Subject: Walking robot kit for schools

Hello,

We sell classroom kits through two large school-equipment distributors, who reopen our prices every spring. They now ask for a two-legged walking robot that pupils of eight and up build from bricks and program with a micro:bit card. We expect to sell 20,000 kits a year.

It should walk forwards and backwards on a table and swing its arms as it goes. With the power off it must stand by itself at any point of a step. Pupils build it and take it apart by hand; only the drive unit may come ready assembled.

It must fit the bricks that schools already own: holes at 8 mm pitch, pins and cross-shaped axles of 4.8 mm. The card is 51.6 mm wide and 1.6 mm thick, with 40 contacts at 1.27 mm. Its two buttons get pressed while the robot stands, so allow 5 N.

The classroom shelf allows 135 mm width, 150 mm depth and 225 mm height. With cell and card it should weigh no more than 260 g. The label will say 3.7 V and 1.2 W, from one 18650 cell, and a charge must last four hours of walking.

It is used indoors. Pupils will hold a foot while it runs, and nothing may break or overheat. It has to pass EN 62115 for electric toys.

We need a works cost of 25 euros a kit without the card, or the distributors will go elsewhere.

Our maker has moulding presses, a tool room, lathes, mills and a circuit-board line. It buys stampings, springs, die castings, rubber parts, wire sets and packaging from regular suppliers.

Regards,
Purchasing, classroom kits

## Design

**What the robot must carry**

At the 260 g limit the weight is 2.55 N. Three cases size the robot: the whole weight on one leaning leg, a foot held fast while the motor runs, and 5 N on a card button.

**1. One motor for everything**

Two legs that swing and lean, plus two arms, make six motions. Six servos would make them independent. Even at 2 euros each they take about half the cost aim, and they draw power just to hold a pose. I use one gear motor and link the motions mechanically. The price is that the robot can't steer.

**2. Getting the weight over one foot**

Feet that overlap under the body would avoid leaning, but they get in each other's way as they swing. I keep the feet apart, with 8.6 mm between them, and let the body roll at the ankles.

- Each roll axis lies 8 mm from the centre plane. A foot rod pulls 28 mm further out.
- A crank throw of 8 mm gives asin(8/28) = 16.6°, and in the full linkage about 16° of roll each way on average. The rod's slant makes it a little less outward and a little more inward.
- With the centre of mass an estimated 100 mm above the axis, it moves to at most 100 × sin 16° − 8 = 20 mm outside the axis. The foot reaches 52 mm out, so the weight lands well inside it.

Feet that reach this far make the robot 119 mm wide when it stands level, inside the 135 mm.

**3. A stride that keeps the feet level**

Each side is a crank and rocker: ground 40, crank 8, coupler 16 and rocker 40 mm. Since 8 + 40 is less than 16 + 40, the crank turns right round. The rocker swings 23°.

The rocker is the upper limb of a beam bent by 45°, so the lower limb hangs only 3 to 27° back. A second leg, 24 mm in front, closes a parallelogram and keeps the foot level. The 48 mm leg moves the ankle 19 mm.

The same crank pin drives the foot rod. From that pin the coupler runs down and forward and the rod down and back, so stride and lean peak about a sixth of a turn apart. The cranks stand half a turn apart.

**4. A rod head that turns and rocks**

The foot rolls, so the rod's upper eye tilts up to 8° on the crank pin. A ball joint would be one more special part. Instead the pin is barrelled, and the eye bears on only 3.8 mm of its hole. At the foot, two crossed hinges take up the other angles.

**5. Arms from the same coupler**

The coupler runs on past its joint with the rear leg and carries a small guide. The arm's rod slides in it, so the arm swings about 9° without a crank of its own. The guide's bore is plain and 7.8 mm long, because a short one would lock on the rod.

**6. Holding the pose with the power off**

Spur gears alone could be driven back by the weight. A single-start worm on an eight-tooth wheel gives 8:1 in one step. Its lead angle is atan(1/8) = 7.1°, which holds if friction stays above about 0.12. Flat collars on the worm take its thrust against two bearing blocks. Dry acetal on PA6 can slip at about 0.1, but with the collars' drag 0.07 is enough; to be tested.

**7. Torque, from motor to crank**

- *Lean:* 2.55 N × 20 mm = 51 mN m. On a lever of about 25 mm that is 2 N in the rod, and 16 mN m at the crank.
- *Stride:* 2.55 N × 48 mm × sin 27° = 56 mN m at the hip. Over the 40 mm rocker, with the coupler up to 40° off square, this is 1.8 N, or 15 mN m at the crank.
- *Needed:* about 31 mN m, before joint friction.
- *Available:* the bought motor gives 0.25 mN m at 18,000 rpm. Through 146:1 at 0.9 a stage that is 24 mN m at about 120 rpm. The worm, at 36 % with friction of 0.2, makes it about 69 mN m at 15 rpm, of which drag on its collars leaves about 46.

**8. Four gear stages on two pins**

The tooth pairs are 8/18, 8/40 and 9/39 in module 0.3, and 9/27 in module 0.4. The last three all have a centre distance of 7.2 mm, so two steel pins carry every gear after the motor's own pinion. The case is 15.8 × 24 × 25.7 mm without its mounting ears and output boss.

A slip clutch in the last wheel lets go at an estimated 0.05 N m. With a foot held, the crank then gives 0.05 × 8 × 0.36 = 0.14 N m, or 18 N at 8 mm, before collar drag. A resettable fuse on the motor opens if it stalls or runs hot.

**9. A motor that misses the grid**

The motor hangs in the head, on two axles in grid holes. Its output lies 4.5 mm from the motor's middle, off the grid, so it can't line up with the worm. It ends up 11.5 mm in front. Two universal joints, 32 mm apart, bridge that at 21°. With their forks in phase the worm turns evenly.

The stack sets the height: 67.6 mm to the hips, 120 mm to the motor's axles and 15 mm to its roof.

**10. Card, cell and cable**

The board, 58 × 95 mm, hangs behind the torso on four pins at 48 × 72 mm, which is six by nine hole pitches. The card stands out backward with buttons A and B on top, and reaches furthest back.

A press of 5 N acts 50 mm behind the neck joint, whose upper and lower corners are 32 mm apart. That is 5 × 50 / 32 / 2 = 3.9 N on each upper corner, and the weight of the board, cell and card adds about 0.6 N. With both buttons pressed it is 8.4 N, and a long pin lets go at an estimated 7 N. So long pins hold only the lower corners. At each upper one an axle runs through both frames and the beam between them, with a bush at each end.

The cell lies under a cover of 21 × 83 × 21 mm that stands on the board. Two screws hold it from the board's front, and a nylon washer on each thread keeps the screw in the board when the cover is off.

The motor's lead leaves the case through a fork with a tie behind it. It runs down the neck and round the left rail to its socket, and crosses no moving joint. The push switch cuts the motor's supply.

**Making it**

At 20,000 kits a year every brick is injection moulded. Shared shapes cut the cost: one axle pin serves 18 places.

- *Beams and frames:* ABS, from two mould halves with core pins. They have 1° draft and pockets that keep the walls even, 2.8 mm deep in all but the thin beam. The frame also needs four slides.
- *Blocks:* ABS, with side cores for the crossing holes. The four-pin block is acetal because its pins must spring.
- *Pins, axles, bushes, yokes and worm:* acetal. A flat on the collar, on all but the bush pin, keeps the gate mark clear of the counterbore's wall.
- *Gears and joint spiders:* PA6, but acetal for the last cluster. The wheels in the gear motor are gated in small wells.
- *Motor case, cover and gear plate:* ABS, closed by two screws. The cell's cover is ABS too.
- *Board:* two-layer FR4.
- *Bought:* motor, steel pins, screws, washers, fuse, cell and holder, sockets, headers, switch, buzzer, wire, plug, cable tie and card.

**Putting it together**

1. The factory builds and greases the gear motor. The teacher screws the cell under its cover on the board.
2. Bearings, worm wheel and hip block go between the spine beams.
3. The worm, its shaft and the universal joints follow, then the motor.
4. The head frames close on the motor from both sides. The neck follows: a bush goes into each head frame, its axle comes from behind, and a second bush closes it. Then come back, shoulders and hip beams.
5. Then comes one side at a time. The leg is built on its toes and pushed on the hips; crank, coupler, foot rod, heel and arm follow.
6. Rails, board with its cell, plug and card go on last.

The card comes out without dismantling anything, and the cell once the board is off and the cover unscrewed. The motor comes out once the head is opened.

**Check against the brief**

- *Size:* met when parked level, at 119 × 136 × 203 mm against 135 × 150 × 225 mm. Stopped at full lean, one arm reaches about 20 mm past its foot, and the 135 mm width is missed. A stop command must therefore run the motor on until the card's accelerometer reads level, which takes up to half a crank turn or 2 s, and cut it after 3 s if the robot is held or has fallen. It is still to be written; a robot switched off in mid-step needs the same run before it goes on the shelf.
- *Mass:* 242 g estimated against 260 g, of which the cell's cover and the neck axles take about 7 g; to be weighed.
- *Brick and card fit:* the nominal sizes match, with 8 mm pitch, 4.8 mm pins and axles, and a 40-way socket. An axle's grip hangs on 0.05 mm, so mould tolerances must be set and samples tried in the schools' bricks.
- *Walking both ways, arms swinging:* the linkage provides for it; to be tested on a table.
- *Standing unpowered:* sideways as worked above. Fore and aft, estimated masses leave only a few millimetres to the toe edge of the rearmost foot. The centre of mass must be worked out from weighed parts; if it lies too far forward, the feet need longer toes. To be tested.
- *3.7 V, 1.2 W:* the motor takes about 0.2 A × 3.7 V = 0.74 W, which leaves 0.46 W for the electronics. To be measured.
- *Four hours:* 2.0 Ah × 3.7 V = 7.4 Wh against 4.8 Wh; met on paper, if the draw keeps to 1.2 W.
- *5 N on a button:* 4.5 N on each upper neck axle, and 8.4 N with 5 N on both buttons at once. Long pins, with an estimated 7 N hold, would probably let go at that. An axle with its bushes should grip at 10 N or more, which is to be tested, but is harder for small hands to take apart.
- *Held foot and EN 62115:* to be tested. Near the crank's dead centres the force can exceed 18 N, and a snap pin may let go first. The foot rod's axles may slide out at 10 N, so those joints must be locked: near the dead centres an earlier slip of the clutch wouldn't save them. While it slips, the motor draws about 0.2 × 50 / 24 = 0.4 A, too little to be sure of tripping the fuse, which holds 0.25 A and trips at 0.5 A. A card program that cuts the motor when the rocking stops is still to be written. A cell that comes out without a tool may not be allowed by the standard, and a pupil could short a loose one and be burnt. So it sits under a cover with two captive screws, which the teacher fits before pupils get the board.
- *Building by hand:* axles should slide at 10 to 25 N, which is firm for an eight-year-old; to be tested. Only the drive unit may come ready assembled, so the buyer must still be asked about the cell that the teacher screws in.
- *25 euros:* not costed; parts and moulds must be priced before tooling starts. One motor and repeated bricks serve it; 49 different moulded shapes, counting the cell's cover, work against it.

The robot is also slow. The swinging foot lands early, so a step will probably be nearer 11 mm than 19.

design.py (build123d, millimetres) builds the pieces and their assembly, and ends with product, the parts list, where each made piece names the folder of its shop programs. Its other words: bodies: what moves as one, the first standing still; joins: how the copies of a body hold; joints: a tree, each at 0 in the pose drawn; loops: pins that close a linkage; couples: gears, screws, belts and cables; cables: drawn only; order: each copy with the way it comes from, and how far; show: about six seconds of the product at work; yearly: how many are made in a year; spec: the ratings, loads, sizes and flows of such a product; drives: what moves each axis. Part 1 of 2:

FILE: design.py
"""Brick-built walking biped: one gear motor, a worm and two cranks move both legs, both ankles and both arms."""
import math
from collections import defaultdict
from functools import cache

from build123d import *


# Brick system (Technic-compatible): beams, pin holes, cross axles
U = 8.0                             # hole pitch
BEAM_W, BEAM_T, THIN_T = 7.4, 7.8, 3.8
HOLE_D = 4.9
CBORE_D, CBORE_DEPTH = 6.2, 0.8
RING_D, BARREL_D = 7.4, 6.8         # wall round a hole, between the pockets
WALL = 1.1
POCKET_DEPTH, POCKET_RIB = 2.8, 1.6  # core-outs between the holes keep the walls even
DRAFT, FINE_DRAFT = 1.0, 0.6
CORNER_R = 0.4
BEND = 45                           # of the bent beams
AXLE_D, AXLE_RIB = 4.8, 1.8
AXLE_GRIP, AXLE_PLAY = 0.05, 0.05   # two opposite ribs spring a cross hole's wall oval, and the rest is clear: it slides at 10 to 25 N
BEAM_GRIP_L = 5.6                   # a beam is stiffer than a bush or a block, and grips over less of its hole
RELIEF_W, RELIEF_L = 1.0, 3.4       # slit from a beam's cross hole toward the next pin hole
GUIDE_D = 5.2                       # plain bore in which an arm's rod slides
LEAD_IN = 0.4
END_GAP = 0.1                       # each end of a brick stops this short of the grid

# Pins, bushes and blocks
PIN_D, PIVOT_D, PIN_BORE = 4.8, 4.7, 2.8
LIP_D, LIP_W, LIP_L = 5.5, 2.0, 0.5         # a narrow lip on the crown of each prong, and its lead-in
LIP_RAMP, BARREL_LIP_RAMP = 45, 55  # back of a lip: a pin's end pulls out again at about 8 N
LONG_LIP_D, LONG_LIP_RAMP = 6.0, 65         # a long prong is softer, and needs a higher and steeper lip to hold nearly as well
COLLAR_D, COLLAR_L, GATE_FLAT = 6.0, 1.6, 2.6
SLIT_W, SLIT_ROOT, LONG_SLIT_ROOT = 1.8, 1.1, 5.0
BEAD_D, BEAD_BACK, BEAD_L = 5.2, 0.5, 1.5   # a second catch further in, ramped both ways
RIDGE_D, RIDGE_W, RIDGE_END = 4.98, 0.6, 6.0
WAIST_D, WAIST_FLATS, FLANGE_L = 6.6, 5.9, 1.2
NOTCH_D, WINDOW_W = 2.0, 1.2
EYE_D, EYE_L = 7.0, 11.9

# Crank pin: the rod head rocks on a barrel
ROD_GAP = 0.8
NECK_D, NECK_BORE, SHOULDER_D = 4.2, 1.7, 5.4
BARREL_L, HEAD_CBORE_DEPTH = 4.6, 2.0       # the head bears on 3.8 mm of its hole, and is free to rock 8.5 degrees
HEAD_RING_D = 8.2                   # a full wall round the head's deep counterbores
HEAD_BEVEL, HEAD_BEVEL_L = 30, 0.7  # the rings taper back to a beam's width at both faces, where the arm's guide passes
BARREL_SLIT_W, BARREL_SLIT_L, BARREL_NOSE_L = 1.6, 7.8, 1.2

# Universal joint
YOKE_L, YOKE_THROAT, YOKE_GAP, YOKE_ARM_W = 11.9, 4.6, 4.8, 4.0
SPIDER_W, SPIDER_T = 4.6, 3.0
TRUNNION_D, TRUNNION_SPAN, TRUNNION_PLAY, TRUNNION_CHAMFER = 1.8, 6.2, 0.2, 0.2
YOKE_MOUTH, YOKE_RAMP = 5.9, 0.8    # the spider spreads the arms along this ramp
YOKE_FLATS, YOKE_FLATS_FROM = 6.2, 6.2

# Worm stage, module 1
PRESSURE_ANGLE = 20
WORM_MODULE, WHEEL_TEETH = 1.0, 8
WORM_D, WORM_ROOT_D, WORM_L = 9.8, 5.9, 15.8
WORM_COLLAR_D, WORM_COLLAR_L = 7.4, 0.8     # a flat thrust face toward each bearing block
WORM_THREAD, WORM_SLIDE = 1.3, 0.1  # thread thickness at the pitch line; play on the axle
WHEEL_FACE, WHEEL_TOOTH = 3.6, 1.4

# Gear motor, about the middle of its two mounting axles; its output points down
CASE_W, CASE_L, CASE_TOP, CASE_RIM = 15.8, 24.0, 15.0, -4.0
EAR_W, EAR_TOP = 7.4, 5.6
STUD_D, STUD_H, TUBE_D = 4.8, 1.7, 6.5     # standard brick stud
STUD_SOCKET = 1.8                   # a stud's rounded edge clears the round of its floor
PANEL_W, PANEL_PITCH, PANEL_DEPTH, PANEL_Z = 5.4, 7.2, 0.6, (3.2, 13.8)
CASE_FILLET, FLOOR_FILLET = 0.6, 0.3        # the case's inside corners: half a wall, and a quarter round the floors of panels and sockets
COVER_BOTTOM, BOSS_D, BOSS_BOTTOM = -10.7, 11.0, -14.0
OUTPUT_Y, LEAD_Z = 4.5, 7.6
ROOM_W, ROOM_L, ROOM_R, UPPER_ROOM_W, ROOM_TOP = 13.4, 21.8, 0.8, 12.5, 12.2
PLATE_Z, PLATE_T, SEAT_PLAY = -2.05, 1.1, 0.1
CRADLE_H, CRADLE_L, CRADLE_T, RIB_H = 3.0, 6.8, 1.3, 2.0
LEAD_NOTCH_W, LEAD_NOTCH_TOP, TONGUE_T, FORK_W = 3.8, 8.8, 1.3, 1.2
SCREWS, SCREW_D, SCREW_L, SCREW_HEAD = [(5.8, -9.8), (-5.8, 9.8)], 1.4, 10.0, (2.7, 1.15)
PILOT_D, PILOT_L, SCREW_PLAY, SCREW_SINK, SCREW_POST_D = 1.1, 5.5, 0.2, 0.8, 3.6
DOWELS, DOWEL_D, DOWEL_L, LEG_D, DOWEL_POST_D = [(5.5, 9.7), (-5.5, -9.7)], 1.3, 2.6, 2.2, 3.3
STAGES = [(0.3, 8, 18, 0.8), (0.3, 8, 40, 0.8), (0.3, 9, 39, 1.5), (0.4, 9, 27, 3.5)]   # from the motor on: module, teeth of pinion and wheel, face width
GEAR_SHIFT, GEAR_BACKLASH, GEAR_GAP, GEAR_TOP = 0.3, 0.05, 0.2, -2.15
WHEEL_ROOM_D, WHEEL_ROOM_DEPTH = 12.8, 0.5  # in the cover's posts, under the second wheel
IDLER_PIN_D, OUTPUT_PIN_D, GEAR_PIN_L, IDLER_PIN_Z, OUTPUT_PIN_Z = 1.0, 1.2, 12.0, -13.1, -13.0
GEAR_PIN_PLAY, GEAR_PIN_GRIP, PIN_BOSS_D, FINE_LEAD_IN = 0.04, 0.015, 3.4, 0.3
ROTOR_D, ROTOR_FLAT, PINION_GRIP = 1.0, 0.85, 0.01
JOURNAL_D, JOURNAL_PLAY, BEARING_L, DISC_T, POST_D = 5.2, 0.2, 1.0, 0.8, 2.8
LEAF_D, LEAF_T, LEAF_SLOT = 7.0, (1.1, 0.8), (1.2, 3.2)         # clutch leaves: thickness, and slot between them, at root and tip
CLUTCH_WEB, CLUTCH_BORE, CLUTCH_NOTCHES = 0.8, 7.6, 8
DETENT_LIFT, DETENT_L, DETENT_R = 0.2, 0.8, 0.15                # the clutch jumps at about 0.05 N m
GATE_WELL_D, GATE_WELL = 1.1, 0.3   # a well in each wheel keeps the gate's vestige off its neighbours
TRACK_D, TRACK_DEPTH, TRACK_NECK = (1.8, 4.0), 0.5, 2.6     # the first wheel runs close under the plate, and its gate passes in a groove there
CAN_D, CAN_FLATS, CAN_L, NOSE_D, NOSE_L, TAIL_L = 10.0, 8.0, 12.0, 3.6, 1.0, 0.5    # type M10 motor
TAG_X, TAG_H, PTC_SIZE = 3.4, 0.8, (1.6, 3.2, 0.8)

# Expansion board: X to the right and Y up as seen from behind, about its middle
BOARD_W, BOARD_H, BOARD_T, BOARD_R = 58.0, 95.0, 1.6, 3.0
MOUNT_HOLES = [(x, y) for x in (-3 * U, 3 * U) for y in (37.0, 37.0 - 9 * U)]
CLIP_HOLES = [(x, k * U) for x in (-3 * U, 3 * U) for k in (2, 1, 0, -1, -2)]
CLIP_D, STAND_OFF = 4.6, 1.4        # the pins' collars keep the solder side off the rails
SOCKET_Y, SOCKET_SIZE, SOCKET_FLOOR = 43.0, (57.0, 5.6, 10.0), 2.0                  # micro:bit edge socket
CARD_WAYS, CARD_PITCH, TAIL_SIZE = 40, 1.27, (0.6, 0.6, 2.4)
CELL_D, CELL_L, CELL_Y = 18.4, 65.0, -1.5                                           # 18650
HOLDER_SIZE, HOLDER_FLOOR, HOLDER_WAIST, HOLDER_ROOM = (20.8, 75.0, 14.0), 1.4, 7.0, 68.0
LID_SIZE, LID_SCREW_Y, LID_PILOT_L = (21.0, 82.8, 21.1), 39.6, 9.0                  # the cell's cover, with a screw beyond each end of the holder
LID_GAP, WASHER_D, WASHER_T = 0.5, 2.6, 0.4                                         # under each screw post, for the washer that keeps the screw in the board
STRIP_W, STRIP_T = 6.0, 0.3                                                         # the holder's contacts
PORT_X, PORT_Y, PORT_SIZE = 14.6, (13.4, 6.4), (7.4, 5.8, 7.0)                      # JST XH, two poles
PORT_PITCH, PORT_WALL, PORT_FLOOR, PLUG_L = 2.5, 0.8, 2.0, 9.0
HEADER_PITCH, HEADER_PIN, HEADER_H = 2.54, 0.64, 8.5                                # 0.1 inch pin header
SERVO_WAYS, SERVO_Y, AUX_AT = 4, -2.8, (-3 * U, -27.0)
BUZZER_AT, BUZZER_D, BUZZER_H = (3 * U, -27.0), 9.0, 5.5
SWITCH_AT, SWITCH_W, SWITCH_H, BUTTON_SIZE = (-21.2, -42.7), 5.8, 5.2, (2.4, 3.0, 4.0)
CARD_SIZE, CARD_R = (51.6, 42.0, 1.6), 3.0                                          # micro:bit
LEAD_D, TIE_W, TIE_T, SOCKET_GRIP = 1.0, 1.6, 0.8, 0.03

# Skeleton, in hole pitches from the front hip axle; the robot faces -Y, and its left is +X
STRIDE_LINK, ROCKER, COUPLER, THROW, HIP_SPACING = 6, 5, 2, 1, 3
ROD_REACH = 10.5                    # from the swivel pin to the crank pin, alike on both sides so that it walks straight
SHAFT_REACH = 4                     # between the universal joints
CRANK_ANGLE = -66                   # of the right crank, backward from straight down

X, Y, Z = Vector(1, 0, 0), Vector(0, 1, 0), Vector(0, 0, 1)
ON_BASE, UNDER_TOP = (Align.CENTER, Align.CENTER, Align.MIN), (Align.CENTER, Align.CENTER, Align.MAX)


def tan(angle):
    return math.tan(math.radians(angle))


def polar(radius, angle, about=(0, 0)):
    return about[0] + radius * math.cos(math.radians(angle)), about[1] + radius * math.sin(math.radians(angle))


# ---------------------------------------------------------------- features that the bricks share

def cross(grow=0.0):
    """Section of a cross axle, or of a hole so much larger."""
    with BuildSketch() as section:
        Rectangle(U, AXLE_RIB + grow)
        Rectangle(AXLE_RIB + grow, U)
        Circle((AXLE_D + grow) / 2, mode=Mode.INTERSECT)
    return section.sketch


@cache
def cross_hole(depth=U / 2, both=True, play=AXLE_PLAY, grip_l=U):
    """The room of a cross hole along Z. It flares from Z = 0, but for two straight seats on the Y axis, which grip as far as grip_l."""
    section = cross(play)
    with BuildPart() as room:
        extrude(section, depth, both=both, taper=-FINE_DRAFT)
        if grip_l:
            with BuildSketch():
                Circle(U / 2)
                Circle((AXLE_D - AXLE_GRIP) / 2, mode=Mode.SUBTRACT)
                Rectangle(2 * U, AXLE_RIB + LEAD_IN, mode=Mode.SUBTRACT)
            extrude(amount=grip_l, both=True, mode=Mode.SUBTRACT)
    return room.part


@cache
def pin_hole(length=BEAM_T, depth=CBORE_DEPTH):
    """The room of a pin hole along Z, counterbored so deep at both ends."""
    seat, end = length / 2 - depth, length / 2 + LEAD_IN
    half = [(HOLE_D / 2 + seat * tan(DRAFT), seat), (CBORE_D / 2, seat), (CBORE_D / 2 + (end - seat) * tan(DRAFT), end), (0, end)]
    with BuildPart() as room:
        with BuildSketch(Plane.XZ):
            Polygon((HOLE_D / 2, 0), *half, *[(r, -z) for r, z in reversed(half)], align=None)
        revolve(axis=Axis.Z)
    return room.part


@cache
def side_hole():
    """The room of a pin hole that one core forms from outside, along +Z; counterbored there."""
    seat = BEAM_W / 2 - CBORE_DEPTH
    with BuildPart() as room:
        with BuildSketch(Plane.XY.offset(-seat - LEAD_IN)):
            Circle((HOLE_D - END_GAP / 2) / 2)
        extrude(amount=2 * seat + LEAD_IN, taper=-DRAFT)
        with BuildSketch(Plane.XY.offset(seat)):
            Circle(CBORE_D / 2)
        extrude(amount=CBORE_DEPTH + LEAD_IN, taper=-DRAFT)
    return room.part


def row(count, start=(0, 0), angle=0):
    """Hole centres of one straight limb."""
    return [polar(k * U, angle, start) for k in range(count)]


def bent_row(first, second, angle):
    """Hole centres of two limbs that share the hole at the bend."""
    return row(first) + row(second, row(first)[-1], angle)[1:]


def outline(holes):
    """Outline of a beam through its hole centres: straight sides, round ends, round bends."""
    points = [Vector(p) for p in holes]
    bends = [b for a, b, c in zip(points, points[1:], points[2:]) if (b - a).cross(c - b).length > 1]
    with BuildSketch() as shape:
        if bends:
            with BuildLine():
                Polyline(points[0], *bends, points[-1])
                offset(amount=BEAM_W / 2)
            make_face()
            fillet([shape.vertices().sort_by_distance(p + Vector(-U / 4, U / 2))[0] for p in bends], CORNER_R)
        else:
            SlotCenterPoint((points[0] + points[-1]) / 2, points[-1], BEAM_W)
    return shape.sketch


def pockets(holes):
    """Core-outs on both sides of the rib from hole to hole."""
    with BuildSketch() as shape:
        for a, b in zip(map(Vector, holes), map(Vector, holes[1:])):
            with Locations(Location((a + b) / 2, math.degrees(math.atan2((b - a).Y, (b - a).X)))):
                with GridLocations(0, (BEAM_W + POCKET_RIB) / 2 - WALL, 1, 2):
                    Rectangle((b - a).length - U / 2, (BEAM_W - POCKET_RIB) / 2 - WALL)
        with Locations(*holes):
            Circle(RING_D / 2, mode=Mode.SUBTRACT)
    return shape.sketch


# ---------------------------------------------------------------- beams

def beam(holes, keyed=(), thickness=BEAM_T):
    """A beam in the XY plane. keyed: (hole number, its limb's angle) of each cross hole."""
    shape, cores, bore, key = outline(holes), pockets(holes), pin_hole(thickness), cross_hole(grip_l=BEAM_GRIP_L / 2)
    plain = [p for p in holes if p not in [holes[k] for k, _ in keyed]]
    with BuildPart() as part:
        extrude(shape, thickness / 2, both=True, taper=DRAFT)
        with Locations(*plain):
            add(bore, mode=Mode.SUBTRACT)
        for k, angle in keyed:
            with Locations(Location(holes[k], angle)):
                add(key, mode=Mode.SUBTRACT)
        for hole, neighbour in (*zip(holes, holes[1:]), *zip(holes[1:], holes)):
            if thickness == BEAM_T and hole not in plain and neighbour in plain:
                with BuildSketch(Plane(hole, x_dir=Vector(neighbour) - Vector(hole), z_dir=Z)):
                    SlotOverall(RELIEF_L, RELIEF_W, align=(Align.MIN, Align.CENTER))
                extrude(amount=U / 2, both=True, taper=-FINE_DRAFT, mode=Mode.SUBTRACT)
        for side in (1, -1):
            extrude(Pos(Z=side * thickness / 2) * cores, min(POCKET_DEPTH, thickness / 2 - WALL), dir=Z * -side, mode=Mode.SUBTRACT)
    return part.part


def make_beam_3():
    return beam(row(3))


def make_beam_5():
    return beam(row(5))


def make_beam_7():
    return beam(row(7))


def make_beam_11():
    return beam(row(11))


def make_thin_beam():
    return beam(row(5), [(0, 0), (-1, 0)], THIN_T)


def make_crank():
    return beam(row(THROW + 1), [(0, 0), (-1, 0)])  # keyed to shaft and pin


def make_guide_link():
    return beam(row(2), [(0, 0)])


def make_l_beam():
    return beam(bent_row(4, 2, 90), [(0, 0)])


def make_arm_beam():
    return beam(bent_row(4, 4, BEND), [(0, 0), (-1, BEND)])


def make_leg_beam():
    return beam(bent_row(4, ROCKER + 1, BEND), [(0, 0), (-1, BEND)])


def make_spine_beam():
    return beam(row(3) + row(7, (4 * U, 2 * U), 90), [(0, 0), (5, 90), (8, 90), (-1, 90)])


# The frame is 7 holes along X by 5 along Y; holes through its face alternate with holes through its sides
FRAME_FACE_HOLES = [(i * U, j * U) for i in (-3, -1, 1, 3) for j in (-2, 2)]
FRAME_SIDE_HOLES = [(i * U, j * U) for i in (-2, 0, 2) for j in (-2, 2)]
FRAME_END_HOLES = [(i * U, j * U) for i in (-3, 3) for j in (-1, 0, 1)]
FRAME_CORES = [Plane((x, y), z_dir=Y * y) for x, y in FRAME_SIDE_HOLES] + [Plane((x, y), z_dir=X * x) for x, y in FRAME_END_HOLES]


def make_frame():
    bore, side_bore = pin_hole(), side_hole()
    with BuildSketch() as cores:
        with Locations(*[(x, y + math.copysign(CBORE_DEPTH / 2, y)) for x, y in FRAME_SIDE_HOLES]):
            Rectangle(1.5 * U, BEAM_W - 2 * WALL - CBORE_DEPTH)
        with Locations(*FRAME_FACE_HOLES):
            Circle(RING_D / 2, mode=Mode.SUBTRACT)
    with BuildPart() as recesses:
        for side in (1, -1):
            extrude(Pos(Z=side * BEAM_T / 2) * cores.sketch, POCKET_DEPTH, dir=Z * -side)
        with Locations(*FRAME_SIDE_HOLES):
            Cylinder(BARREL_D / 2, U, rotation=(90, 0, 0), mode=Mode.SUBTRACT)
    with BuildSketch() as window:
        Rectangle(6 * U - BEAM_W, 4 * U - BEAM_W)
        # The inner counterbores run right across, where the halves of the mould form them
        with GridLocations(2 * U, 0, 3, 1):
            Rectangle(CBORE_D + LEAD_IN, 4 * U - BEAM_W + 2 * CBORE_DEPTH + END_GAP)
        Rectangle(6 * U - BEAM_W + 2 * CBORE_DEPTH + END_GAP, 2 * U + CBORE_D + LEAD_IN)
    with BuildPart() as part:
        with BuildSketch():
            RectangleRounded(6 * U + BEAM_W, 4 * U + BEAM_W, BEAM_W / 2)
        extrude(amount=BEAM_T / 2, both=True, taper=DRAFT)
        extrude(window.sketch, U / 2, both=True, taper=-DRAFT, mode=Mode.SUBTRACT)
        add(recesses.part, mode=Mode.SUBTRACT)
        with Locations(*FRAME_FACE_HOLES):
            add(bore, mode=Mode.SUBTRACT)
        with Locations(*FRAME_CORES):
            add(side_bore, mode=Mode.SUBTRACT)
    return part.part


# ---------------------------------------------------------------- axles, pins, bushes

def axle(units):
    """A cross axle along X, about its middle."""
    length, section = units * U - 2 * END_GAP, cross()
    with BuildPart() as part:
        Cylinder(AXLE_D / 2, length, rotation=(0, 90, 0))
        chamfer(part.edges().filter_by(GeomType.CIRCLE), LEAD_IN)
        extrude(Plane.YZ * section, length, both=True, mode=Mode.INTERSECT)
    return part.part


def make_axle_2():
    return axle(2)


def make_axle_3():
    return axle(3)


def make_axle_5():
    return axle(5)


def make_axle_6():
    return axle(6)


def make_axle_7():
    return axle(7)


def make_axle_8():
    return axle(8)


def turned(profile):
    """The half section of a round piece along X, from its points (x, diameter)."""
    with BuildSketch() as section:
        Polygon((profile[0][0], 0), *[(x, d / 2) for x, d in profile], (profile[-1][0], 0), align=None)
    return section.sketch


@cache
def prong(units=1, friction=True, root=SLIT_ROOT, bead=None):
    """The end of a pin along +X, through so many beams: slit down to root, with a snap lip. bead: where a second catch begins."""
    tip, d = units * U - END_GAP, PIN_D if friction else PIVOT_D
    lip_d, lip_ramp = (LIP_D, LIP_RAMP) if units == 1 else (LONG_LIP_D, LONG_LIP_RAMP)
    crest, ramp = tip - LIP_L, (lip_d - d) / 2 / tan(lip_ramp)
    catch = [(bead, d), (bead + BEAD_BACK, BEAD_D), (bead + BEAD_BACK + END_GAP, BEAD_D), (bead + BEAD_L, d)] if bead else []
    section = turned([(COLLAR_L / 2, d), *catch, (crest - ramp, d), (crest, lip_d), (tip, PIVOT_D - END_GAP)])
    with BuildPart() as part:
        revolve(section, Axis.X)
        with BuildSketch(Plane.YZ):
            Circle(d / 2)
            Rectangle(U, LIP_W)
        extrude(amount=units * U, mode=Mode.INTERSECT)
        if friction:
            with Locations(((units - 1) * U + (SLIT_ROOT + RIDGE_END) / 2, 0, 0)):
                Box(RIDGE_END - SLIT_ROOT, math.sqrt(RIDGE_D**2 - RIDGE_W**2), RIDGE_W)  # friction ridges
        with Locations((tip, 0, 0)):
            Box(2 * (tip - root), SLIT_W, U, mode=Mode.SUBTRACT)
    return part.part


def long_prong():
    return prong(2, root=LONG_SLIT_ROOT, bead=U - END_GAP - CBORE_DEPTH)


def gate_flat():
    """What a pin's collar loses on +Y, so that the gate's vestige clears the counterbore."""
    with BuildPart() as room:
        with Locations((0, GATE_FLAT + U / 2, 0)):
            Box(2 * COLLAR_L, U, U)
    return room.part


def pin(front, back, waist=0.0, shoulder=COLLAR_L / 2):
    """A hollow pin with its collar at the origin, from its ends along +X and -X. waist: where its bore is narrowest; shoulder: where the collar ends."""
    flat = gate_flat()
    with BuildPart() as part:
        with BuildSketch(Plane.YZ.offset(-COLLAR_L / 2)):
            Circle(COLLAR_D / 2)
        extrude(amount=COLLAR_L / 2 + shoulder)
        add(flat, mode=Mode.SUBTRACT)
        add(front)
        add(back, rotation=(0, 0, 180))
        with BuildSketch(Plane.YZ.offset(waist)):
            Circle(PIN_BORE / 2)
        extrude(amount=2 * U, both=True, taper=-FINE_DRAFT, mode=Mode.SUBTRACT)
    return part.part


def make_friction_pin():
    return pin(prong(), prong())


def make_pivot_pin():
    return pin(prong(friction=False), prong(friction=False))


def make_long_pin():
    return pin(long_prong(), prong())


def make_board_pin():
    """A longer collar stands the board off, and the bead catches just behind it."""
    blank = pin(prong(friction=False, bead=STAND_OFF + BOARD_T - 2 * END_GAP), prong(root=1.5 * COLLAR_L), -COLLAR_L, STAND_OFF)
    with BuildPart() as part:
        add(blank)
        with Locations((U / 2, 0, 0)):
            Box(U + COLLAR_L + END_GAP, SLIT_W, U, mode=Mode.SUBTRACT)
    return part.part


def make_axle_pin():
    """A smooth pin along +X on a cross axle along -X."""
    end, stub, flat = prong(friction=False), axle(2), gate_flat()
    with BuildPart() as part:
        add(stub)
        split(bisect_by=Plane.YZ, keep=Keep.BOTTOM)
        with BuildSketch(Plane.YZ):
            Circle(COLLAR_D / 2)
        extrude(amount=COLLAR_L / 2)
        add(flat, mode=Mode.SUBTRACT)
        add(end)
        with BuildSketch(Plane.YZ.offset(WALL)):
            Circle(PIN_BORE / 2)
        extrude(amount=U, taper=-FINE_DRAFT, mode=Mode.SUBTRACT)
    return part.part


def make_crank_pin():
    """Along -X a journal for the coupler and a cross axle for the crank; along +X the barrel on which the rod head rocks."""
    mid, stub, flat = U / 2 + ROD_GAP, axle(2), gate_flat()
    inner, outer = mid - BARREL_L / 2 - END_GAP, mid + BARREL_L / 2
    crest = outer + (LIP_D - PIVOT_D) / 2 / tan(BARREL_LIP_RAMP)
    tip = crest + BARREL_NOSE_L
    journal = [(-U, 0), (-U, PIVOT_D), (-COLLAR_L / 2, PIVOT_D), (-COLLAR_L / 2, COLLAR_D), (0, COLLAR_D), (0, PIVOT_D), (inner, SHOULDER_D), (inner, NECK_D)]
    nose_ = [(outer, NECK_D), (outer, PIVOT_D), (crest, LIP_D), (tip, NECK_D), (tip, 0), (-U, 0)]
    with BuildPart() as part:
        with Locations((-U, 0, 0)):
            add(stub)
        split(bisect_by=Plane.YZ.offset(-U), keep=Keep.BOTTOM)
        with BuildSketch():
            with BuildLine():
                Polyline(*[(x, d / 2) for x, d in journal])
                ThreePointArc((inner, NECK_D / 2), (mid, PIVOT_D / 2), (outer, NECK_D / 2))
                Polyline(*[(x, d / 2) for x, d in nose_])
            make_face()
        revolve(axis=Axis.X)
        add(flat, mode=Mode.SUBTRACT)
        with BuildSketch(Plane.YZ.offset(outer - END_GAP)):
            Rectangle(U, U)
            Circle(PIVOT_D / 2 - END_GAP, mode=Mode.SUBTRACT)
            Rectangle(U, LIP_W, mode=Mode.SUBTRACT)
        extrude(amount=U, mode=Mode.SUBTRACT)
        with Locations((tip, 0, 0)):
            Box(2 * BARREL_SLIT_L, BARREL_SLIT_W, U, mode=Mode.SUBTRACT)
        with BuildSketch(Plane.YZ.offset(WALL - U)):
            Circle(NECK_BORE / 2)
        extrude(amount=3 * U, taper=-DRAFT, mode=Mode.SUBTRACT)
    return part.part


def spool():
    """The outside of a bush along X: two flanges, one of them notched, and a waist with a window."""
    end, neck = BEAM_T / 2, BEAM_T / 2 - FLANGE_L
    section = turned([(-end, BEAM_W), (-neck, BEAM_W), (-neck, WAIST_D), (neck, WAIST_D), (neck, BEAM_W), (end, BEAM_W)])
    with BuildPart() as part:
        revolve(section, Axis.X)
        Box(2 * neck - FLANGE_L, WINDOW_W, U, mode=Mode.SUBTRACT)
        with BuildSketch(Plane.YZ.offset(neck)):
            with PolarLocations((WAIST_D + NOTCH_D) / 2 - LEAD_IN, 4, 45):
                Circle(NOTCH_D / 2)
        extrude(amount=FLANGE_L, mode=Mode.SUBTRACT)
    return part.part


def make_bush():
    body, key = spool(), cross_hole()
    with BuildPart() as part:
        add(body)
        add(key, rotation=(0, 90, 0), mode=Mode.SUBTRACT)
    return part.part


def make_bush_pin():
    """A pin through two beams along +X, with a stop bush along -X."""
    head, key, shank = spool(), cross_hole(U, False), long_prong()
    with BuildPart() as part:
        with Locations((-U / 2, 0, 0)):
            add(head, rotation=(0, 0, 180))
        with BuildSketch(Plane.YZ.offset(-END_GAP)):
            Circle(COLLAR_D / 2)
        extrude(amount=COLLAR_L / 2 + END_GAP)
        add(shank)
        with Locations((-END_GAP, 0, 0)):
            add(key, rotation=(0, -90, 0), mode=Mode.SUBTRACT)
        with BuildSketch(Plane.YZ.offset(WALL)):
            Circle(PIN_BORE / 2)
        extrude(amount=2 * U, taper=-FINE_DRAFT, mode=Mode.SUBTRACT)
    return part.part


def make_joiner():
    key = cross_hole(U)
    with BuildPart() as part:
        with BuildSketch(Plane.YZ):
            RegularPolygon(BEAM_T / 2 - END_GAP, 8)
        extrude(amount=U - END_GAP, both=True)
        add(key, rotation=(0, 90, 0), mode=Mode.SUBTRACT)
    return part.part


# ---------------------------------------------------------------- blocks: pin holes along Z, the crossing hole along Y

def drafted(plan):
    """A block of a beam's thickness whose sides lean in from the parting line."""
    with BuildPart() as block:
        extrude(plan, BEAM_T / 2)
        draft(block.faces().filter_by(Plane.XY, reverse=True), Plane.XY, DRAFT)
        mirror(about=Plane.XY)
    return block.part


def nose(length, height=BEAM_T):
    """Side view of a block along +X: round about the origin, full height from its first pin hole on."""
    with BuildSketch(Plane.XZ) as side:
        Circle(BEAM_W / 2)
        Rectangle(length, BEAM_W, align=(Align.MIN, Align.CENTER))
        with Locations((CBORE_D / 2, 0)):
            Rectangle(length, height, align=(Align.MIN, Align.CENTER))
    return side.sketch


def cross_block(plan, holes, bore):
    """A block with a flanged boss round its cross hole; the waist of the boss leaves room for a gear's teeth."""
    blank, side, key, between = drafted(plan), nose(4 * U, U), cross_hole(), BEAM_W - 2 * FLANGE_L
    with BuildSketch(Plane.XZ) as waist:
        with Locations((CBORE_D / 2, 0)):
            Rectangle(U, U + 1, align=(Align.MAX, Align.CENTER))
        with BuildSketch(mode=Mode.SUBTRACT):
            Circle(WAIST_D / 2)
            Rectangle(U, U, align=(Align.MIN, Align.CENTER))
            Rectangle(2 * U, WAIST_FLATS, mode=Mode.INTERSECT)
    with BuildPart() as part:
        add(blank)
        extrude(side, 2 * U, both=True, mode=Mode.INTERSECT)
        extrude(waist.sketch, between / 2, both=True, mode=Mode.SUBTRACT)
        Box(AXLE_RIB + LEAD_IN, between - WALL, U, mode=Mode.SUBTRACT)
        add(key, rotation=(90, 0, 0), mode=Mode.SUBTRACT)
        with Locations(*holes):
            add(bore, mode=Mode.SUBTRACT)
    return part.part


def make_cross_block_2():
    return cross_block(outline([(-U, 0), (U, 0)]), [(U, 0)], pin_hole())


def make_guide_block():
    """Its bore has no counterbores and bears right out to both faces, so that it doesn't lock on the rod."""
    with BuildPart() as bore:
        with BuildSketch():
            Circle(GUIDE_D / 2)
        extrude(amount=U / 2, both=True, taper=-FINE_DRAFT)
    return cross_block(outline([(-U, 0), (U, 0)]), [(U, 0)], bore.part)


def make_cross_block_3():
    holes = row(2, (U, 0))
    block, cores = cross_block(outline([(-U, 0), holes[-1]]), holes, pin_hole()), pockets(holes)
    with BuildPart() as part:
        add(block)
        for side in (1, -1):
            extrude(Pos(Z=side * BEAM_T / 2) * cores, POCKET_DEPTH, dir=Z * -side, mode=Mode.SUBTRACT)
    return part.part


def twin_plan(reach, width, ring_d):
    """A stem along X with two rings side by side at its end."""
    with BuildSketch() as plan:
        with Locations((reach, 0)):
            Rectangle(reach + U, width, align=(Align.MAX, Align.CENTER))
            with GridLocations(0, U, 1, 2):
                Circle(ring_d / 2)
            Rectangle(U / 2 + 2 * (ring_d - width), U)
    return plan.sketch


def make_twin_block():
    """No thicker than the boss round its cross hole, and bevelled round its counterbores."""
    block = cross_block(twin_plan(U, BEAM_W, HEAD_RING_D), [(U, U / 2), (U, -U / 2)], pin_hole(depth=HEAD_CBORE_DEPTH))
    with BuildPart() as part:
        with BuildSketch():
            with Locations((U, 0)):
                SlotCenterToCenter(U, HEAD_RING_D, rotation=90)
        extrude(amount=BEAM_W / 2 - HEAD_BEVEL_L)
        extrude(part.faces().sort_by(Axis.Z)[-1], HEAD_BEVEL_L, taper=HEAD_BEVEL)
        mirror(about=Plane.XY)
        Box(2 * U, BEAM_W, BEAM_W)
        add(block, mode=Mode.INTERSECT)
    return part.part


def make_hip_block():
    """A cross hole and two pin holes along Y, and two rings side by side along Z."""
    blank, side, key, bore = drafted(twin_plan(3 * U, BEAM_T, BEAM_T)), nose(4 * U, BEAM_W), cross_hole(), pin_hole()
    with BuildPart() as part:
        add(blank)
        extrude(side, 2 * U, both=True, mode=Mode.INTERSECT)
        add(key, rotation=(90, 0, 0), mode=Mode.SUBTRACT)
        with Locations(*row(2, (U, 0))):
            add(bore, rotation=(90, 0, 0), mode=Mode.SUBTRACT)
        with Locations((3 * U, U / 2), (3 * U, -U / 2)):
            add(bore, mode=Mode.SUBTRACT)
    return part.part


def make_fork_block():
    """Two lugs with cross holes at the origin, on a base with two pin holes."""
    holes, side, bore, key = [(U, -U / 2), (U, U / 2)], nose(4 * U, U), pin_hole(), cross_hole(U / 2, False)
    with BuildSketch() as plan:
        with Locations((U, 0)):
            SlotCenterToCenter(U, BEAM_W, rotation=90)
            Rectangle(2 * U, U + BEAM_W, align=(Align.MAX, Align.CENTER))
        with Locations((U - BEAM_W / 2, 0)):
            RectangleRounded(3 * U, U, CORNER_R, align=(Align.MAX, Align.CENTER), mode=Mode.SUBTRACT)
    with BuildPart() as part:
        extrude(plan.sketch, BEAM_T / 2, both=True, taper=DRAFT)
        extrude(side, 2 * U, both=True, mode=Mode.INTERSECT)
        with Locations(*holes):
            add(bore, mode=Mode.SUBTRACT)
        with Locations(*[Location((0, s * (U / 2 - END_GAP), 0), (-90 * s, 0, 0)) for s in (1, -1)]):
            add(key, mode=Mode.SUBTRACT)
    return part.part


def make_rod_eye():
    """A pin hole at the origin, and a socket for an axle along +X."""
    bore, key = pin_hole(), cross_hole(U, False)
    with BuildPart() as part:
        with BuildSketch():
            Circle(BEAM_W / 2)
        extrude(amount=BEAM_T / 2, both=True, taper=DRAFT)
        with BuildSketch(Plane.YZ):
            Circle(EYE_D / 2)
        extrude(amount=EYE_L)
        add(bore, mode=Mode.SUBTRACT)
        with Locations((U / 2 + END_GAP, 0, 0)):
            add(key, rotation=(0, 90, 0), mode=Mode.SUBTRACT)
    return part.part


def make_four_pin_block():
    """Pin holes along Z at both ends and along Y in the middle; two pins to each side."""
    ends, bore, mid_bore, end = [(-U, 0), (U, 0)], pin_hole(), pin_hole(BEAM_W), prong()
    shape, roots = outline(ends), [Location((x, s * U / 2), s * 90) for x, _ in ends for s in (1, -1)]
    with BuildSketch() as recesses:
        with GridLocations(U, 0, 2, 1):
            Rectangle(U / 2 - LEAD_IN, BEAM_W - 2 * WALL)
        with Locations(*ends):
            Circle(RING_D / 2, mode=Mode.SUBTRACT)
    with BuildPart() as part:
        extrude(shape, BEAM_T / 2, both=True, taper=DRAFT)
        with Locations(*roots):
            add(end)
            with Locations((COLLAR_L / 2, 0, 0)):
                Cylinder(COLLAR_D / 2, U / 2, rotation=(0, -90, 0), align=ON_BASE)
                Cone(PIN_BORE / 2, PIN_BORE / 2 + U * tan(FINE_DRAFT), U, rotation=(0, 90, 0), align=ON_BASE, mode=Mode.SUBTRACT)
        with Locations(*ends):
            add(bore, mode=Mode.SUBTRACT)
        add(mid_bore, rotation=(90, 0, 0), mode=Mode.SUBTRACT)
        for side in (1, -1):
            extrude(Pos(Z=side * BEAM_T / 2) * recesses.sketch, WALL, dir=Z * -side, mode=Mode.SUBTRACT)
    return part.part


# ---------------------------------------------------------------- drive shaft and worm stage

def make_yoke():
    """Half of a universal joint about the origin: trunnion holes along Y, the axle socket along +X."""
    key, tip = cross_hole(U, False), -YOKE_ARM_W / 2
    mouth = [(YOKE_THROAT, YOKE_GAP / 2), (tip + YOKE_RAMP, YOKE_GAP / 2), (tip - END_GAP, YOKE_MOUTH / 2)]
    with BuildPart() as part:
        with BuildSketch(Plane.XZ):
            SlotCenterPoint((U / 2, 0), (U, 0), YOKE_ARM_W)
            with Locations((YOKE_THROAT, 0)):
                Rectangle(YOKE_L - YOKE_THROAT, U, align=(Align.MIN, Align.CENTER))
        extrude(amount=U / 2, both=True)
        Cylinder(BEAM_W / 2, 4 * U, rotation=(0, 90, 0), mode=Mode.INTERSECT)
        with BuildSketch():
            Polygon(*mouth, *[(x, -y) for x, y in reversed(mouth)], align=None)
        extrude(amount=U, both=True, mode=Mode.SUBTRACT)
        Cylinder((TRUNNION_D + TRUNNION_PLAY) / 2, U, rotation=(90, 0, 0), mode=Mode.SUBTRACT)
        with BuildSketch(Plane.YZ.offset(YOKE_FLATS_FROM)):
            Circle(U)
            Rectangle(YOKE_FLATS, YOKE_FLATS, rotation=45, mode=Mode.SUBTRACT)
        extrude(amount=U, mode=Mode.SUBTRACT)
        with Locations((YOKE_THROAT, 0, 0)):
            add(key, rotation=(0, 90, 0), mode=Mode.SUBTRACT)
    return part.part


def make_spider():
    with BuildPart() as trunnion:
        Cylinder(TRUNNION_D / 2, TRUNNION_SPAN / 2 - WALL, rotation=(0, 90, 0), align=ON_BASE)
        chamfer(trunnion.edges().sort_by(Axis.X)[-1], TRUNNION_CHAMFER)
    with BuildPart() as part:
        with BuildSketch():
            RectangleRounded(SPIDER_W, SPIDER_W, WALL)
        extrude(amount=SPIDER_T / 2, both=True)
        with PolarLocations(WALL, 4):
            add(trunnion.part)
    return part.part


def make_worm():
    """Single start, right hand, along X; a crest faces +Y half a hole pitch from the middle."""
    lead, pitch_r, key = math.pi * WORM_MODULE, U - WORM_MODULE * WHEEL_TEETH / 2, cross_hole(U, play=WORM_SLIDE, grip_l=0)
    flank = [((lead - WORM_THREAD) / 2 + (r - pitch_r) * tan(PRESSURE_ANGLE), r) for r in (WORM_ROOT_D / 2, WORM_D / 2 + END_GAP)]
    with BuildPart() as groove:
        with BuildLine() as turn:
            add(Helix(lead, lead, pitch_r, mode=Mode.PRIVATE).moved(Location(Plane((0, 0, 0), x_dir=Y, z_dir=X))))
        with BuildSketch():
            Polygon(*flank, *[(-x, r) for x, r in reversed(flank)], align=None)
        sweep(path=turn.line, is_frenet=True)
    with BuildPart() as part:
        Cylinder(WORM_D / 2, WORM_L - 2 * WORM_COLLAR_L, rotation=(0, 90, 0))
        chamfer(part.edges().filter_by(GeomType.CIRCLE), (WORM_D - WORM_COLLAR_D) / 2 + END_GAP)
        for k in range(-3, 4):
            with Locations((-U / 2 + (k + 0.5) * lead, 0, 0)):
                add(groove.part, mode=Mode.SUBTRACT)
        with GridLocations(WORM_L - WORM_COLLAR_L, 0, 2, 1):
            Cylinder(WORM_COLLAR_D / 2, WORM_COLLAR_L, rotation=(0, 90, 0))
        add(key, rotation=(0, 90, 0), mode=Mode.SUBTRACT)
    return part.part


def teeth(module, count, thickness, tip_r, root_r, turn=0.0, rounded=0.0):
    """Outline of an involute gear with a tooth on +X, turned by so many teeth; thickness on the pitch circle. rounded: depth of its round roots."""
    pitch_r = module * count / 2
    base_r = pitch_r * math.cos(math.radians(PRESSURE_ANGLE))
    roll = lambda r: math.degrees(math.sqrt(max(r * r / base_r**2 - 1, 0)) - math.acos(min(base_r / r, 1)))
    half = lambda r: math.degrees(thickness / 2 / pitch_r) + roll(pitch_r) - roll(r)
    foot_r = root_r + rounded
    start_r = max(base_r, foot_r)
    with BuildSketch() as shape:
        with BuildLine():
            for k in range(count):
                mid, pitch = (k + turn) * 360 / count, 360 / count
                for side in (-1, 1):
                    ThreePointArc(*[polar(r, mid + side * half(r)) for r in (start_r, (start_r + tip_r) / 2, tip_r)])
                    if foot_r < base_r:
                        Line(*[polar(r, mid + side * half(r)) for r in (foot_r, base_r)])
                Line(polar(tip_r, mid - half(tip_r)), polar(tip_r, mid + half(tip_r)))
                ThreePointArc(polar(foot_r, mid + half(foot_r)), polar(root_r, mid + pitch / 2), polar(foot_r, mid + pitch - half(foot_r)))
        make_face()
    return shape.sketch


def make_worm_wheel():
    rim, key = teeth(WORM_MODULE, WHEEL_TEETH, WHEEL_TOOTH, WORM_D / 2, WORM_ROOT_D / 2), cross_hole()
    with BuildPart() as part:
        extrude(rim, WHEEL_FACE / 2, both=True)
        with BuildSketch():
            add(rim)
            Circle(BEAM_W / 2, mode=Mode.INTERSECT)
        extrude(amount=BEAM_T / 2, both=True)
        add(key, mode=Mode.SUBTRACT)
    return part.part


# ---------------------------------------------------------------- gear motor

EARS = [(x, y) for x in (-U / 2, U / 2) for y in (-2 * U, 2 * U)]
CENTRES = [module * (pinion + wheel) / 2 for module, pinion, wheel, _ in STAGES]
IDLER_Y = OUTPUT_Y - CENTRES[-1]
ROTOR_Y = IDLER_Y - CENTRES[0]
LEVELS = [GEAR_TOP - sum(face + GEAR_GAP for *_, face in STAGES[:k]) for k in range(len(STAGES) + 1)]    # each wheel's top, and the floor
CLUTCH_TOP, FLOOR_TOP, PLATE_TOP = LEVELS[-2], LEVELS[-1], PLATE_Z + PLATE_T
LEAF_TOP, DISC_TOP = CLUTCH_TOP - CLUTCH_WEB - END_GAP, BOSS_BOTTOM + BEARING_L + END_GAP + DISC_T
PINION_L, TONGUE_X = LEVELS[0] - LEVELS[2] - 2 * GEAR_GAP, CASE_W / 2 - PANEL_DEPTH - TONGUE_T


def corner_posts(centres, d):
    """Posts of diameter d about these places, each run out into its corner of the gear room."""
    with BuildSketch() as posts:
        with Locations(*[(x + math.copysign((U - d) / 2, x), y + math.copysign((U - d) / 2, y)) for x, y in centres]):
            RectangleRounded(U, U, d / 2)
    return posts.sketch


def blind_hole(d, depth, lead_in=FINE_LEAD_IN):
    """The room of a blind hole with a lead-in, down from its mouth at the origin."""
    with BuildPart() as room:
        with BuildSketch(Plane.XZ):
            Polygon((0, 0), (0, -depth), (d / 2, -depth), (d / 2, -lead_in), (d / 2 + lead_in, 0), align=None)
        revolve(axis=Axis.Z)
    return room.part


def room_plan(width, play=0.0):
    """The gear room between the screws' bosses, with round corners; or the plate that lies in it with so much play."""
    bosses = corner_posts(SCREWS, 2 * SCREW_D + play)
    with BuildSketch() as plan:
        Rectangle(width - 1.5 * play, ROOM_L - 1.5 * play)
        add(bosses, mode=Mode.SUBTRACT)
        offset(amount=-ROOM_R)
        offset(amount=ROOM_R)
    return plan.sketch


def recess(width, length, depth, tubes=()):
    """The room of a shallow pocket with round corners, up from its floor at the origin. tubes: where a brick's tubes stand in it."""
    with BuildPart() as room:
        with BuildSketch():
            RectangleRounded(width, length, CASE_FILLET)
            for centre in tubes:
                with Locations(centre):
                    Circle(TUBE_D / 2, mode=Mode.SUBTRACT)
                    Circle(TUBE_D / 2 - WALL)
        extrude(amount=depth)
        fillet(room.edges().group_by(Axis.Z)[0], FLOOR_FILLET)
    return room.part


def lead_notch():
    """The room of the notch for the motor's lead, open to the case's rim."""
    with BuildPart() as room:
        with BuildSketch(Plane.XY.offset(CASE_RIM)):
            with Locations((CASE_W / 2, 0)):
                Rectangle(U / 2, LEAD_NOTCH_W)
        extrude(amount=LEAD_NOTCH_TOP - CASE_RIM, taper=FINE_DRAFT)
    return room.part


def make_motor_case():
    bore, height, ledge = pin_hole(CASE_W), CASE_TOP - CASE_RIM, PLATE_TOP + SEAT_PLAY / 2
    plan, upper_plan, pilot, notch = room_plan(ROOM_W), room_plan(UPPER_ROOM_W), blind_hole(PILOT_D, PILOT_L), lead_notch()
    ear_socket, panel = recess(STUD_D, STUD_D, STUD_SOCKET), recess(PANEL_W, PANEL_Z[1] - PANEL_Z[0], 2 * PANEL_DEPTH)
    roof_socket = recess(U + STUD_D, 2 * U + STUD_D, STUD_SOCKET, [(0, -U / 2), (0, U / 2)])
    # The room narrows over the gear plate, and the step holds the plate down
    with BuildPart() as room:
        extrude(Pos(Z=CASE_RIM) * upper_plan, ROOM_TOP - CASE_RIM, taper=FINE_DRAFT)
        fillet(room.edges().group_by(Axis.Z)[-1], CASE_FILLET)
        extrude(Pos(Z=CASE_RIM) * plan, ledge - CASE_RIM, taper=FINE_DRAFT)
    with BuildPart() as part:
        with BuildSketch(Plane.XY.offset(CASE_RIM)):
            Rectangle(CASE_W, CASE_L)
        extrude(amount=height, taper=FINE_DRAFT)
        with BuildSketch(Plane.XY.offset(CASE_RIM)):
            with GridLocations(CASE_W - EAR_W, 0, 2, 1):
                Rectangle(EAR_W, 5 * U - 2 * END_GAP)
        extrude(amount=EAR_TOP - CASE_RIM, taper=FINE_DRAFT)
        # Studs under the ears; their sockets on the ears and on the roof
        with Locations(*[(x, y, CASE_RIM - STUD_H) for x, y in EARS]):
            Cylinder(STUD_D / 2, STUD_H, align=ON_BASE)
        with Locations(*[(x, y, EAR_TOP - STUD_SOCKET) for x, y in EARS]):
            add(ear_socket, mode=Mode.SUBTRACT)
        with Locations((0, 0, CASE_TOP - STUD_SOCKET)):
            add(roof_socket, mode=Mode.SUBTRACT)
        with Locations((0, -2 * U), (0, 2 * U)):
            add(bore, rotation=(0, 90, 0), mode=Mode.SUBTRACT)
        # Three sunk panels on each side
        for s in (-1, 1):
            with Locations(Plane((s * (CASE_W / 2 - PANEL_DEPTH), 0, sum(PANEL_Z) / 2), x_dir=Y, z_dir=X * s)), GridLocations(PANEL_PITCH, 0, 3, 1):
                add(panel, mode=Mode.SUBTRACT)
        add(room.part, mode=Mode.SUBTRACT)
        add(notch, mode=Mode.SUBTRACT)
        with Locations(*[(x, y, CASE_RIM) for x, y in SCREWS]):
            add(pilot, rotation=(180, 0, 0), mode=Mode.SUBTRACT)
    return part.part

def make_motor_cover():
    """A tray for the gears, with the output's bearing and the idler pin's seat in a boss, and posts for the screws and the plate's dowels."""
    posts = corner_posts(SCREWS, SCREW_POST_D), corner_posts(DOWELS, DOWEL_POST_D)
    pin_seat, dowel_seat = blind_hole(IDLER_PIN_D - GEAR_PIN_GRIP, FLOOR_TOP - IDLER_PIN_Z, GEAR_GAP), blind_hole(DOWEL_D - GEAR_PIN_GRIP, DOWEL_L + LEAD_IN)
    bearing_top = BOSS_BOTTOM + BEARING_L
    with BuildPart() as part:
        with BuildSketch(Plane.XY.offset(CASE_RIM)):
            Rectangle(CASE_W, CASE_L)
        extrude(amount=CASE_RIM - COVER_BOTTOM, dir=-Z, taper=FINE_DRAFT)
        for y, d in ((OUTPUT_Y, BOSS_D), (IDLER_Y, PIN_BOSS_D + 2 * LEAD_IN)):
            with Locations((0, y, BOSS_BOTTOM)):
                Cone(d / 2 - END_GAP, d / 2, COVER_BOTTOM - BOSS_BOTTOM, align=ON_BASE)
        with BuildSketch(Plane.XY.offset(CASE_RIM)):
            Rectangle(ROOM_W, ROOM_L)
            add(posts, mode=Mode.SUBTRACT)
        extrude(amount=CASE_RIM - FLOOR_TOP, dir=-Z, taper=FINE_DRAFT, mode=Mode.SUBTRACT)
        # Two posts are cut back, so that the second wheel's teeth pass clear of them when it has sunk by its end play
        with BuildSketch(Plane.XY.offset(CASE_RIM)):
            with Locations((0, OUTPUT_Y)):
                Circle(WHEEL_ROOM_D / 2)
            Rectangle(ROOM_W, ROOM_L - 2 * WALL, mode=Mode.INTERSECT)
        extrude(amount=WHEEL_ROOM_DEPTH, dir=-Z, taper=FINE_DRAFT, mode=Mode.SUBTRACT)
        # The output's bearing, and over it the room for the shaft's disc and leaves
        with Locations((0, OUTPUT_Y, bearing_top)):
            Cone(CLUTCH_BORE / 2 - END_GAP, CLUTCH_BORE / 2, FLOOR_TOP - bearing_top, align=ON_BASE, mode=Mode.SUBTRACT)
            Cylinder((JOURNAL_D + JOURNAL_PLAY) / 2, 2 * BEARING_L, mode=Mode.SUBTRACT)
        with Locations((0, IDLER_Y, FLOOR_TOP)):
            add(pin_seat, mode=Mode.SUBTRACT)
        with Locations(*[(x, y, CASE_RIM) for x, y in DOWELS]):
            add(dowel_seat, mode=Mode.SUBTRACT)
        with Locations(*[(x, y, COVER_BOTTOM) for x, y in SCREWS]):
            Cylinder((SCREW_HEAD[0] + SCREW_PLAY) / 2, SCREW_SINK, align=ON_BASE, mode=Mode.SUBTRACT)
            Cone((SCREW_D + SCREW_PLAY) / 2, (SCREW_D + SCREW_PLAY) / 2 + END_GAP, U, align=ON_BASE, mode=Mode.SUBTRACT)
    return part.part


def make_gear_plate():
    """Stands on the cover on two dowels. It carries the motor, the upper ends of both gear pins, and a forked tongue that closes the lead's notch."""
    boss_bottom, plan, can = LEVELS[1] + END_GAP, room_plan(ROOM_W, SEAT_PLAY), can_section(SEAT_PLAY)
    bearing = blind_hole(OUTPUT_PIN_D + GEAR_PIN_PLAY, OUTPUT_PIN_Z + GEAR_PIN_L + END_GAP - boss_bottom, LEAD_IN)
    pin_seat = blind_hole(IDLER_PIN_D + GEAR_PIN_PLAY / 2, PLATE_T, GEAR_GAP)
    with BuildPart() as leg:
        Cylinder(DOWEL_D / 2, DOWEL_L, align=UNDER_TOP)
        chamfer(leg.edges().sort_by(Axis.Z)[0], FINE_LEAD_IN)
        Cone(LEG_D / 2 - SEAT_PLAY / 2, LEG_D / 2, PLATE_Z - CASE_RIM, align=ON_BASE)
    with BuildPart() as part:
        extrude(Pos(Z=PLATE_Z) * plan, PLATE_T)
        with Locations(*[(x, y, CASE_RIM) for x, y in DOWELS]):
            add(leg.part)
        # The output pin's bearing takes a push on the output; a rib leads it to the case's step
        with Locations((0, OUTPUT_Y, boss_bottom)):
            Cylinder(PIN_BOSS_D / 2, PLATE_TOP + RIB_H - boss_bottom, align=ON_BASE)
        with Locations((0, OUTPUT_Y, PLATE_TOP)):
            Box(UPPER_ROOM_W - 4 * SEAT_PLAY, WALL, RIB_H, align=ON_BASE)
        # A cradle keeps the motor upright and from turning
        with BuildSketch(Plane.XY.offset(PLATE_TOP)):
            with Locations((0, ROTOR_Y + CAN_FLATS / 2 + CRADLE_T)):
                RectangleRounded(UPPER_ROOM_W - 4 * SEAT_PLAY, CRADLE_L, CORNER_R, align=(Align.CENTER, Align.MAX))
            with Locations((0, ROTOR_Y)):
                add(can, mode=Mode.SUBTRACT)
        extrude(amount=CRADLE_H, taper=FINE_DRAFT)
        # The groove for the first wheel's gate runs round the idler pin: backed by a pad behind the cradle, and right through under the motor
        with BuildSketch(Plane.XY.offset(PLATE_TOP)):
            with Locations((0, ROTOR_Y + CAN_FLATS / 2 + CRADLE_T / 2)):
                RectangleRounded(TRACK_D[1] + 2 * WALL, TRACK_D[1] / 2 + CORNER_R, CORNER_R, align=(Align.CENTER, Align.MIN))
        extrude(amount=TRACK_DEPTH)
        with BuildSketch(Plane.XY.offset(PLATE_Z)) as track:
            with Locations((0, IDLER_Y)):
                Circle(TRACK_D[1] / 2)
                Rectangle(TRACK_NECK, IDLER_Y - ROTOR_Y, align=(Align.CENTER, Align.MAX))
                Circle(TRACK_D[0] / 2, mode=Mode.SUBTRACT)
        extrude(amount=TRACK_DEPTH, mode=Mode.SUBTRACT)
        with BuildSketch(Plane.XY.offset(PLATE_Z)):
            add(track.sketch_local)
            with Locations((0, ROTOR_Y)):
                add(can, mode=Mode.INTERSECT)
        extrude(amount=PLATE_T, mode=Mode.SUBTRACT)
        with BuildSketch(Plane.XY.offset(PLATE_Z)) as tongue:
            with Locations((TONGUE_X + TONGUE_T / 2, 0)):
                Rectangle(TONGUE_T, LEAD_NOTCH_W - 2 * SEAT_PLAY)
        extrude(amount=LEAD_NOTCH_TOP - END_GAP - PLATE_Z, taper=FINE_DRAFT)
        extrude(tongue.sketch, PLATE_Z - CASE_RIM - END_GAP, dir=-Z)
        with BuildSketch(Plane.YZ):
            with Locations((0, LEAD_Z - FORK_W + U / 2)):
                SlotOverall(U, FORK_W, rotation=90)
        extrude(amount=CASE_W, mode=Mode.SUBTRACT)
        with Locations((0, ROTOR_Y, PLATE_Z)):
            Cylinder((NOSE_D - SOCKET_GRIP) / 2, PLATE_T, align=ON_BASE, mode=Mode.SUBTRACT)
        for hole, y, z in ((bearing, OUTPUT_Y, boss_bottom), (pin_seat, IDLER_Y, PLATE_Z)):
            with Locations((0, y, z)):
                add(hole, rotation=(180, 0, 0), mode=Mode.SUBTRACT)
    return part.part


def pinion_teeth(stage):
    """The pinion of a stage, with a tooth on +X."""
    module, count, _, _ = STAGES[stage]
    radius, thickness = module * (count / 2 + GEAR_SHIFT), module * (math.pi / 2 + 2 * GEAR_SHIFT * tan(PRESSURE_ANGLE))
    return teeth(module, count, thickness, radius + module, radius - 1.2 * module, rounded=0.7 * module)


def wheel_teeth(stage):
    """The wheel of a stage, with a gap on +X; the backlash comes off its teeth."""
    module, _, count, _ = STAGES[stage]
    radius, thickness = module * (count / 2 - GEAR_SHIFT), module * (math.pi / 2 - 2 * GEAR_SHIFT * tan(PRESSURE_ANGLE)) - GEAR_BACKLASH
    return teeth(module, count, thickness, radius + 0.9 * module, radius - 1.2 * module, 0.5, 0.5 * module)


def gate_at(stage):
    """Where a wheel's gate well lies: half way out to its teeth."""
    module, _, count, _ = STAGES[stage]
    return 0, module * count / 4


def rotor_section(grow=0.0):
    """The motor's shaft with its flat."""
    with BuildSketch() as section:
        Circle((ROTOR_D + grow) / 2)
        with Locations((ROTOR_FLAT - (ROTOR_D - grow) / 2, 0)):
            Rectangle(U, U, align=(Align.MAX, Align.CENTER), mode=Mode.INTERSECT)
    return section.sketch


def make_pinion():
    """Its gated face points down, and ends just over the third wheel, which keeps it on the motor's shaft."""
    rim, bore = pinion_teeth(0), rotor_section(-PINION_GRIP)
    with BuildPart() as part:
        extrude(rim, PINION_L, dir=-Z)
        extrude(bore, PINION_L, dir=-Z, mode=Mode.SUBTRACT)
    return part.part


def cluster(stage, pin_d):
    """The wheel of a stage, and under it the pinion of the next; it stands on what lies below."""
    wheel, pinion = wheel_teeth(stage), pinion_teeth(stage + 1)
    with BuildPart() as part:
        extrude(wheel, STAGES[stage][-1], dir=-Z)
        extrude(pinion, LEVELS[stage] - LEVELS[stage + 2] - END_GAP / 2, dir=-Z)
        Cylinder((pin_d + GEAR_PIN_PLAY) / 2, 2 * U, mode=Mode.SUBTRACT)
        with Locations(gate_at(stage)):
            Cylinder(GATE_WELL_D / 2, 2 * GATE_WELL, mode=Mode.SUBTRACT)
    return part.part


def make_first_cluster():
    return cluster(0, IDLER_PIN_D)


def make_cluster_gear():
    return cluster(1, OUTPUT_PIN_D)


def make_last_cluster():
    return cluster(2, IDLER_PIN_D)


def detents(count, start=0):
    """So many right-angled ridges with round tips, or their notches; each runs back into the leaf that carries it."""
    apex, back = CLUTCH_BORE / 2 + DETENT_LIFT + DETENT_R * (math.sqrt(2) - 1), LEAF_D / 2 - END_GAP
    with BuildSketch() as ridge:
        Polygon((back, back - apex), (apex, 0), (back, apex - back), align=None)
        fillet(ridge.vertices().sort_by(Axis.X)[-1], DETENT_R)
    with BuildSketch() as section:
        with PolarLocations(0, count, start):
            add(ridge.sketch)
    return section.sketch


def make_clutch_gear():
    """The last wheel: a cup on a sleeve, notched inside for the ridges of the output shaft."""
    wheel, notches, face = wheel_teeth(3), detents(CLUTCH_NOTCHES), STAGES[3][-1]
    with BuildPart() as part:
        extrude(wheel, face, dir=-Z)
        with BuildSketch(Plane.XY.offset(-face)):
            Circle(CLUTCH_BORE / 2)
            add(notches)
            Circle(POST_D / 2 + END_GAP, mode=Mode.SUBTRACT)
        extrude(amount=face - CLUTCH_WEB, mode=Mode.SUBTRACT)
        with Locations((0, 0, -face)):
            Cone(CLUTCH_BORE / 2 + FINE_LEAD_IN, CLUTCH_BORE / 2 - END_GAP, LEAD_IN, align=ON_BASE, mode=Mode.SUBTRACT)
            Cylinder(POST_D / 2 + END_GAP, face, align=ON_BASE)
        Cylinder((OUTPUT_PIN_D + GEAR_PIN_PLAY) / 2, U, mode=Mode.SUBTRACT)
        with Locations(gate_at(3)):
            Cylinder(GATE_WELL_D / 2, 2 * GATE_WELL, mode=Mode.SUBTRACT)
    return part.part


def make_output_shaft():
    """Along X from its inner end: four tapered leaves, whose ridges jump out of the gear's notches if the output is held fast,
    round a post for the output pin; then disc, journal and cross axle."""
    root, post, journal = LEAF_TOP - DISC_TOP, LEAF_TOP - CLUTCH_TOP + STAGES[3][-1], LEAF_TOP - BOSS_BOTTOM + END_GAP
    ridges, stub, pin_seat = detents(4, 45), axle(2), blind_hole(OUTPUT_PIN_D - GEAR_PIN_GRIP, LEAF_TOP - OUTPUT_PIN_Z - post, GEAR_GAP)
    with BuildSketch() as hollow:
        Polygon((0, 0), (root, 0), (root, LEAF_D / 2 - LEAF_T[0]), (0, LEAF_D / 2 - LEAF_T[1]), align=None)
        fillet(hollow.vertices().group_by(Axis.X)[-1].sort_by(Axis.Y)[-1], CORNER_R)
    with BuildSketch() as slot:
        Polygon((0, -LEAF_SLOT[1] / 2), (root, -LEAF_SLOT[0] / 2), (root, LEAF_SLOT[0] / 2), (0, LEAF_SLOT[1] / 2), align=None)
        fillet(slot.vertices().group_by(Axis.X)[-1], CORNER_R + END_GAP)
    with BuildPart() as part:
        with Locations((journal, 0, 0)):
            add(stub)
        split(bisect_by=Plane.YZ.offset(journal), keep=Keep.TOP)
        for d, length in ((JOURNAL_D, journal), (LEAF_D, root + DISC_T)):
            Cylinder(d / 2, length, rotation=(0, 90, 0), align=ON_BASE)
        extrude(Plane.YZ * ridges, DETENT_L)
        revolve(hollow.sketch, Axis.X, mode=Mode.SUBTRACT)
        for plane in (Plane.XY, Plane.XZ):
            extrude(plane * slot.sketch, U, both=True, mode=Mode.SUBTRACT)
        with Locations(Plane.YZ.offset(post)):
            Cylinder(POST_D / 2, root - post, align=ON_BASE)
            add(pin_seat, rotation=(180, 0, 0), mode=Mode.SUBTRACT)
    return part.part
